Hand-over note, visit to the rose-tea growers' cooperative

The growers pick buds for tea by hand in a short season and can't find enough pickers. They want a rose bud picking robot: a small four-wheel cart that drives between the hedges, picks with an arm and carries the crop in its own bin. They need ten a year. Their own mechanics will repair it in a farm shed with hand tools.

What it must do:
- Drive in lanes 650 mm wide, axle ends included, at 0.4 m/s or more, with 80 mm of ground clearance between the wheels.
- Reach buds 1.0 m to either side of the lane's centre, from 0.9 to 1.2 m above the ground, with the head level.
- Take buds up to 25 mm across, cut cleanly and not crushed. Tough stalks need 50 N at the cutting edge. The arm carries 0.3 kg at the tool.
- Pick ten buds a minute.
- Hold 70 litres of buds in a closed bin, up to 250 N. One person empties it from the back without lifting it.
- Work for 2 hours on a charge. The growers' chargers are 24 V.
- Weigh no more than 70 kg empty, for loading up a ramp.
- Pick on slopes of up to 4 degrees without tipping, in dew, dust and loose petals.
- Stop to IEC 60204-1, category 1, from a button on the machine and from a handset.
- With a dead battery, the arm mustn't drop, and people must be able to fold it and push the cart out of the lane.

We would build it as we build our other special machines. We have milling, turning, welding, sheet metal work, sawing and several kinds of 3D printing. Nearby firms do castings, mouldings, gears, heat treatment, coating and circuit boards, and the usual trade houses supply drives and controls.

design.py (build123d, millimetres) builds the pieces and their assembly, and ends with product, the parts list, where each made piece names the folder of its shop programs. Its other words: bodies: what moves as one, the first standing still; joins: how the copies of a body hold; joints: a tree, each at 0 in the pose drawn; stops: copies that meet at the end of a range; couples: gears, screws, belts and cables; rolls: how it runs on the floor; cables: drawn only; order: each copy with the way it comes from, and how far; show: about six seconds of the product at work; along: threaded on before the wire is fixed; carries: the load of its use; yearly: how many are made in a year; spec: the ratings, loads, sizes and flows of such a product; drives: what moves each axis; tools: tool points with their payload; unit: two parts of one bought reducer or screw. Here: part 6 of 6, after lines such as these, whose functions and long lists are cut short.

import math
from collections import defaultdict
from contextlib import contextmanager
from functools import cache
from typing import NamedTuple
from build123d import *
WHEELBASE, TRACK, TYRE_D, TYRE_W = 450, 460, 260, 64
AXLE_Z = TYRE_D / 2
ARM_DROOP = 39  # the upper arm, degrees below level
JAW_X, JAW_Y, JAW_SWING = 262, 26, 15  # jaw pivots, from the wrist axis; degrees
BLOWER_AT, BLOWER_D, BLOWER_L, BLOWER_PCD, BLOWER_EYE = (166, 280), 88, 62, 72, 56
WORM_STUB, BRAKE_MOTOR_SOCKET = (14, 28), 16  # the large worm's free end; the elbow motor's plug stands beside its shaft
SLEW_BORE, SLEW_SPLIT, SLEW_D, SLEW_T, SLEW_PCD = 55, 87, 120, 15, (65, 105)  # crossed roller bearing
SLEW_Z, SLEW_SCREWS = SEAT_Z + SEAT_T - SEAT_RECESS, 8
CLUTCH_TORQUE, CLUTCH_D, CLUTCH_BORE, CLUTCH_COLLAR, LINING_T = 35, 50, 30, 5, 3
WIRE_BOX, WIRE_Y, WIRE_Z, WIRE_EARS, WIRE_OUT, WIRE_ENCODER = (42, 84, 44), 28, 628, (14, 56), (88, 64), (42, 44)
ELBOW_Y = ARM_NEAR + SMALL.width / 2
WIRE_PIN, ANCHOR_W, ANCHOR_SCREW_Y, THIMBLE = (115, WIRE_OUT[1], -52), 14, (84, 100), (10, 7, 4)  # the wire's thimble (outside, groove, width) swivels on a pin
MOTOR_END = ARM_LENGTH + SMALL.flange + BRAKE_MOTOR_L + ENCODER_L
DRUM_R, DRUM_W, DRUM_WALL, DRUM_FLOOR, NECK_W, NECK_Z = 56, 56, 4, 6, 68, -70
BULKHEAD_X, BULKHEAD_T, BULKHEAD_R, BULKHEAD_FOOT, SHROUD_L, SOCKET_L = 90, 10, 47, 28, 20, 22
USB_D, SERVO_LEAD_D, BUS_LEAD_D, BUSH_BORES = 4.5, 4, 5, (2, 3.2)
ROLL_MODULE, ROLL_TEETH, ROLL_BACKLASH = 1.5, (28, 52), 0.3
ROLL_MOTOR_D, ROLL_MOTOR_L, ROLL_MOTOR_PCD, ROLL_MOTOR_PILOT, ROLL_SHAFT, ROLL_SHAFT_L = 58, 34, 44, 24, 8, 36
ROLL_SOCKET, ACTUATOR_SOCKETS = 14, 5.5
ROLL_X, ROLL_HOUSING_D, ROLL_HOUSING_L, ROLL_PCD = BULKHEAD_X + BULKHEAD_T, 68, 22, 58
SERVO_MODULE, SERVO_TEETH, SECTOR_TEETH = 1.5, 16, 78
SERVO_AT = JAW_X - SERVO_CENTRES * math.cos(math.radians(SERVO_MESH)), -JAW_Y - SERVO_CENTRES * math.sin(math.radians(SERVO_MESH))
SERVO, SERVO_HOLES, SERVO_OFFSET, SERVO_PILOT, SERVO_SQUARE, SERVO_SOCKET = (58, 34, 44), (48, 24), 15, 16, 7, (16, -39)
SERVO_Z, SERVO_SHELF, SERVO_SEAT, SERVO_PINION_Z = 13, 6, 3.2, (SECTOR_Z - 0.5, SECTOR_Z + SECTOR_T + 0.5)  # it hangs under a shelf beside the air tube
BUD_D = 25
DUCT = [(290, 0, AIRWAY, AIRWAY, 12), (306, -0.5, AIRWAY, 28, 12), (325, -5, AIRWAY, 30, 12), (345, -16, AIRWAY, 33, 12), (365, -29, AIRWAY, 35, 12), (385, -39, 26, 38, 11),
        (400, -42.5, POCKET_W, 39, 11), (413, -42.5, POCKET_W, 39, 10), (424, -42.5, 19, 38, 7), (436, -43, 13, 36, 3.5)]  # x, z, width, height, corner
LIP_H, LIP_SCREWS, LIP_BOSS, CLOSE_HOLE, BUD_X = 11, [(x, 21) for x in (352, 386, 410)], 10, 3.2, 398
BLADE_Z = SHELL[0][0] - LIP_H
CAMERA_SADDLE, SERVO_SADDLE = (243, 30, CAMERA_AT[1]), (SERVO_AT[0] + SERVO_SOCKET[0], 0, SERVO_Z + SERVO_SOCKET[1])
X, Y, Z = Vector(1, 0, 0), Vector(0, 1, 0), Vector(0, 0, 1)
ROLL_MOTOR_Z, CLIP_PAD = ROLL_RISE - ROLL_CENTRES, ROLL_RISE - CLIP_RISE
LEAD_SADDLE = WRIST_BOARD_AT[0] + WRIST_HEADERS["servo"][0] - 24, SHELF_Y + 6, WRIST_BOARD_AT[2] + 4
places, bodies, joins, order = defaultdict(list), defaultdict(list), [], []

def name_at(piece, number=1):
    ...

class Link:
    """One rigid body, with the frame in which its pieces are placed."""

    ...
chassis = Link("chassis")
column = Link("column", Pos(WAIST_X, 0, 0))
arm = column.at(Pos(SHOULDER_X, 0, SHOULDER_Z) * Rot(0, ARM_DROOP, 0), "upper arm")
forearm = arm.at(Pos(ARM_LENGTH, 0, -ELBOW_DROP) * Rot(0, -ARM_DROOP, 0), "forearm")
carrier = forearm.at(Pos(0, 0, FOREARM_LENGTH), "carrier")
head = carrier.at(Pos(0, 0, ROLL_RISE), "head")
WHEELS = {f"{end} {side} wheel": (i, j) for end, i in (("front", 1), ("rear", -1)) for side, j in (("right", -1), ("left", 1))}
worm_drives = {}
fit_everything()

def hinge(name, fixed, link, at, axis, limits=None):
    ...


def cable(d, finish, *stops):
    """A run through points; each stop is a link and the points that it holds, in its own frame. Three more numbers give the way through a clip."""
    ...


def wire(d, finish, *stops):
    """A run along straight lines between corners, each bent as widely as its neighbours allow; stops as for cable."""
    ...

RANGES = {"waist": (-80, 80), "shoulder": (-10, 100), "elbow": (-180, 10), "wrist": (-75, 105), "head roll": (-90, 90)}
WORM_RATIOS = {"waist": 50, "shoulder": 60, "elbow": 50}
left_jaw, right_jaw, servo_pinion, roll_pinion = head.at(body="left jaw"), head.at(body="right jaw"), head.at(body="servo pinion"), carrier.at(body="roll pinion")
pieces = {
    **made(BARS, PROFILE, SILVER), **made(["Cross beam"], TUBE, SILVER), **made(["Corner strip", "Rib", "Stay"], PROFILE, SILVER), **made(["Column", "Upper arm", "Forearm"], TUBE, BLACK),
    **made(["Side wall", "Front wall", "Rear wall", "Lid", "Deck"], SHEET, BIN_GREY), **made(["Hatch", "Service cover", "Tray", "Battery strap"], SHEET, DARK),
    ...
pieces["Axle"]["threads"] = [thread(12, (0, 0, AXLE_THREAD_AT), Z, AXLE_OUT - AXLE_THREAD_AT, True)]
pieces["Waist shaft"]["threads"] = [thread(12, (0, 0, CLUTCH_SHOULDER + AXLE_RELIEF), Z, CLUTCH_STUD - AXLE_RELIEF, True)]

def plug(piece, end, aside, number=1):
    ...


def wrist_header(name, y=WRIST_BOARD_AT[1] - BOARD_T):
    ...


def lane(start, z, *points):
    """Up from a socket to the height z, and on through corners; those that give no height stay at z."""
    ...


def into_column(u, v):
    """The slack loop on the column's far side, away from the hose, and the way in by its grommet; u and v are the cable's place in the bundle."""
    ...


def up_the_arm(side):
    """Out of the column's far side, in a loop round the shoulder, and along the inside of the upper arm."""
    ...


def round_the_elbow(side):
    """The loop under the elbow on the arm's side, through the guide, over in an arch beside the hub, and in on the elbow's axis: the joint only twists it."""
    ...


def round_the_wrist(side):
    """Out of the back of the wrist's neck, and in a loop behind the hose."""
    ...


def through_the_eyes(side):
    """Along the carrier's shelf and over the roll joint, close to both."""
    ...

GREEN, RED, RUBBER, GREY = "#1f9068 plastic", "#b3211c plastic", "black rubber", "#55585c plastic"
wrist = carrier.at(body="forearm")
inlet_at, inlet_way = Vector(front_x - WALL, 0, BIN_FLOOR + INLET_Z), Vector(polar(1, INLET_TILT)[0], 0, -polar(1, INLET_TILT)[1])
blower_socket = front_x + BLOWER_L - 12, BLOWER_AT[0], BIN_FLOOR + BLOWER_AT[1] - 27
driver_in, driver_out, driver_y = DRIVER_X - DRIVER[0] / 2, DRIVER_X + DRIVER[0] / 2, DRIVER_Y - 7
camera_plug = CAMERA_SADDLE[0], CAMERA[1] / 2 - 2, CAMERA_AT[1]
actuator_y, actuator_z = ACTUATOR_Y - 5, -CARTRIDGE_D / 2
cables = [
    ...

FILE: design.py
    wire(USB_D, RUBBER, lane(plug("Computer", 1, -8), 225, (-16, 53)), *into_column(6.4, 0), (column, (-10, 10, 490), (16, 8, 560)), *up_the_arm(-1),
         (arm, (600, 80, 50), (668, 72, 50), (685, 56, -8)), *round_the_elbow(-1), (wrist, (-4, -3.5, -110), (2, -BUSH_BORES[0], NECK_Z - BUSH_BORES[1])), *round_the_wrist(-1),
         *through_the_eyes(1), (head, (camera_plug[0], 60, camera_plug[2]), (camera_plug[0], 36, camera_plug[2]), camera_plug)),
    # Elbow motor, and the arm cable on from the elbow driver
    wire(6, RUBBER, (arm, (driver_out, driver_y, 0), (MOTOR_END + 24, driver_y, 0), (MOTOR_END + 24, ELBOW_Y, BRAKE_MOTOR_SOCKET), (MOTOR_END + 1, ELBOW_Y, BRAKE_MOTOR_SOCKET))),
    wire(7, RUBBER, (arm, (driver_out, driver_y, 22), (640, driver_y, 22), (680, 40, 20)), *round_the_elbow(1), (wrist, (ACTUATOR_SOCKETS, -6, -90), (ACTUATOR_SOCKETS, actuator_y, -62), (ACTUATOR_SOCKETS, actuator_y, actuator_z))),
    wire(BUS_LEAD_D, RUBBER, (wrist, (-ACTUATOR_SOCKETS, actuator_y, actuator_z), (-3, 0, NECK_Z + BUSH_BORES[1])), *round_the_wrist(1),
         (carrier, (-72, 21, 114), (-56, 0, 80), wrist_header("arm", -2), wrist_header("arm"))),
    wire(5, RED, (carrier, wrist_header("roll"), wrist_header("roll", 0), (BULKHEAD_X - ROLL_MOTOR_L - 1, 0, ROLL_MOTOR_Z + ROLL_SOCKET))),
    wire(SERVO_LEAD_D, "#b9b4ae plastic", (carrier, wrist_header("servo"), (wrist_header("servo")[0], *LEAD_SADDLE[1:]), LEAD_SADDLE, (-84, *LEAD_SADDLE[1:]), (-92, 34, 100)), *through_the_eyes(-1),
         (head, (SERVO_SADDLE[0], 34, SERVO_SADDLE[2]), SERVO_SADDLE, (SERVO_SADDLE[0], SERVO_AT[1] + SERVO[1] / 2 - 3, SERVO_SADDLE[2]))),
    cable(1.5, "steel", (column, (*WIRE_OUT, WIRE_Z + WIRE_BOX[2] / 2 + 8)), (arm.at(Pos(WIRE_PIN) * Rot(0, -ARM_DROOP, 0)), (0, 0, -THIMBLE[1] / 2))),
]

product = {
    "name": "Rose bud picking robot",
    "yearly": 10,
    "pieces": pieces,
    "bodies": bodies,
    "joins": joins,
    "joints": [
        *(hinge(wheel, "chassis", Link(wheel), (i * WHEELBASE / 2, j * TRACK / 2, AXLE_Z), Y) for wheel, (i, j) in WHEELS.items()),
        hinge("waist", "chassis", column, (0, 0, SLEW_Z + SLEW_T / 2), Z, RANGES["waist"]),
        hinge("shoulder", "column", arm, (0, 0, 0), -Y, RANGES["shoulder"]),
        hinge("elbow", "upper arm", forearm, (0, ELBOW_Y, 0), -Y, RANGES["elbow"]),
        hinge("wrist", "forearm", carrier, (0, DRUM_W / 4, 0), -Y, RANGES["wrist"]),
        hinge("head roll", "carrier", head, (ROLL_X + ROLL_HOUSING_L / 2, 0, 0), X, RANGES["head roll"]),
        hinge("roll pinion", "carrier", roll_pinion, (BULKHEAD_X, 0, ROLL_MOTOR_Z), X),
        hinge("cutter", "head", servo_pinion, (*SERVO_AT, SERVO_Z), Z, (0, JAW_SWING * SECTOR_TEETH / SERVO_TEETH)),
        hinge("left jaw", "head", left_jaw, (JAW_X, JAW_Y, 0), Z, (0, JAW_SWING)),
        hinge("right jaw", "head", right_jaw, (JAW_X, -JAW_Y, 0), -Z, (0, JAW_SWING)),
        *(hinge(f"{joint} rotor", d["face"].body, d["face"].at(body=f"{joint} rotor"), (0, 0, 0), Z) for joint, d in worm_drives.items()),
    ],
    "couples": [
        *({"follows": f"{joint} rotor", "drive": joint, "ratio": WORM_RATIOS[joint], "between": d["gears"], "unit": True} for joint, d in worm_drives.items()),
        {"follows": "roll pinion", "drive": "head roll", "ratio": -ROLL_TEETH[1] / ROLL_TEETH[0], "between": ["Roll pinion-1", "Roll gear-1"]},
        {"follows": "right jaw", "drive": "cutter", "ratio": SERVO_TEETH / SECTOR_TEETH, "between": ["Drive sector-1", "Servo pinion-1"]},
        {"follows": "left jaw", "drive": "right jaw", "ratio": 1, "between": ["Idler sector-1", "Drive sector-1"]},
    ],
    "stops": [{"joint": "cutter", "at": 0, "between": ["Blade-1", "Anvil-1"]}],
    "drives": [
        *({"joint": wheel, "by": [name_at("Gearmotor", k), name_at("Gearmotor output", k)], "rated": 11, "peak": 22, "speed": 220, "brake": False} for k, wheel in enumerate(WHEELS, 1)),
        # Motor torque at speed x ratio x the worm's efficiency: 0.9 x 50 x 0.5, and 3 x 60 x 0.5 held to the large gearbox's rating. The waist's peak is its clutch's.
        # Every axis that carries weight has a brake; the 80:1 worms park the wheels, which steer in arcs when the bin is full.
        {"joint": "waist", "by": worm_drives["waist"]["motor"], "rated": 22, "peak": CLUTCH_TORQUE, "speed": 45, "brake": False},
        {"joint": "shoulder", "by": worm_drives["shoulder"]["motor"], "rated": 85, "peak": 130, "speed": 30, "brake": True},
        {"joint": "elbow", "by": worm_drives["elbow"]["motor"], "rated": 22, "peak": 40, "speed": 45, "brake": True},
        {"joint": "wrist", "by": ["Wrist actuator-1", "Wrist actuator shaft-1"], "rated": 8, "peak": 15, "speed": 90, "brake": True},
        {"joint": "head roll", "by": ["Roll motor-1", "Roll motor shaft-1"], "rated": 2.5, "peak": 6, "speed": 120, "brake": False},
        {"joint": "cutter", "by": ["Servo-1", "Servo output-1"], "rated": 3.5, "peak": 6, "speed": 180, "brake": False},
    ],
    "tools": [{"on": "Head body-1", "at": head.point((BUD_X, 0, BLADE_Z)), "payload_kg": 0.3}],
    "rolls": {"along": [1, 0, 0], "wheels": [[wheel, name_at("Tyre", k)] for k, wheel in enumerate(WHEELS, 1)]},
    "cables": cables,
    "order": order,
    "show": [
        {"move": {"roll": 300}, "seconds": 1.2},
        {"move": {"waist": 70, "shoulder": 55, "elbow": -95, "wrist": 40, "cutter": 73}, "seconds": 2.2},  # to the row beside the cart
        {"move": {"shoulder": 45, "elbow": -100, "wrist": 50, "head roll": 30}, "seconds": 0.6},  # round the bud
        {"move": {"cutter": 0}, "seconds": 0.5},  # the stem is cut, and the air takes the bud
        {"move": {"shoulder": 55, "elbow": -90, "wrist": 35, "head roll": -60}, "seconds": 0.8},
        {"move": {"waist": 0, "shoulder": 0, "elbow": 0, "wrist": 0, "head roll": 0}, "seconds": 2.2},
    ],
    "carries": [{"on": ["Deck-1"], "newtons": 250}],  # a bin full of buds
    "spec": {
        "grams": 62000,
        "volts": 24,
        "run_hours": 2,
        # 50 N on blade and anvil at the bud; both jaws' torque is listed on one
        "work": [{"drive": "cutter", "by": "motor", "out": "left jaw", "travel": JAW_SWING, "newtons": 2 * 50 * (BUD_X - JAW_X), "rated": 3500}],
        "flows": [  # one stream of about 18 m/s in the hose, which joins the two; the pressure is a suction
            {"of": "air", "bar": 0.025, "in": head.point((BUD_X, 0, DUCT[5][1])), "out": head.point((BULKHEAD_X - 5, 0, 0)), "bore": BUD_D},
            {"of": "air", "bar": 0.025, "in": list(inlet_at - inlet_way * 12), "out": [blower_socket[0] - 31, BLOWER_AT[0] - 24, blower_socket[2] - 26], "bore": 4},
        ],
    },
}
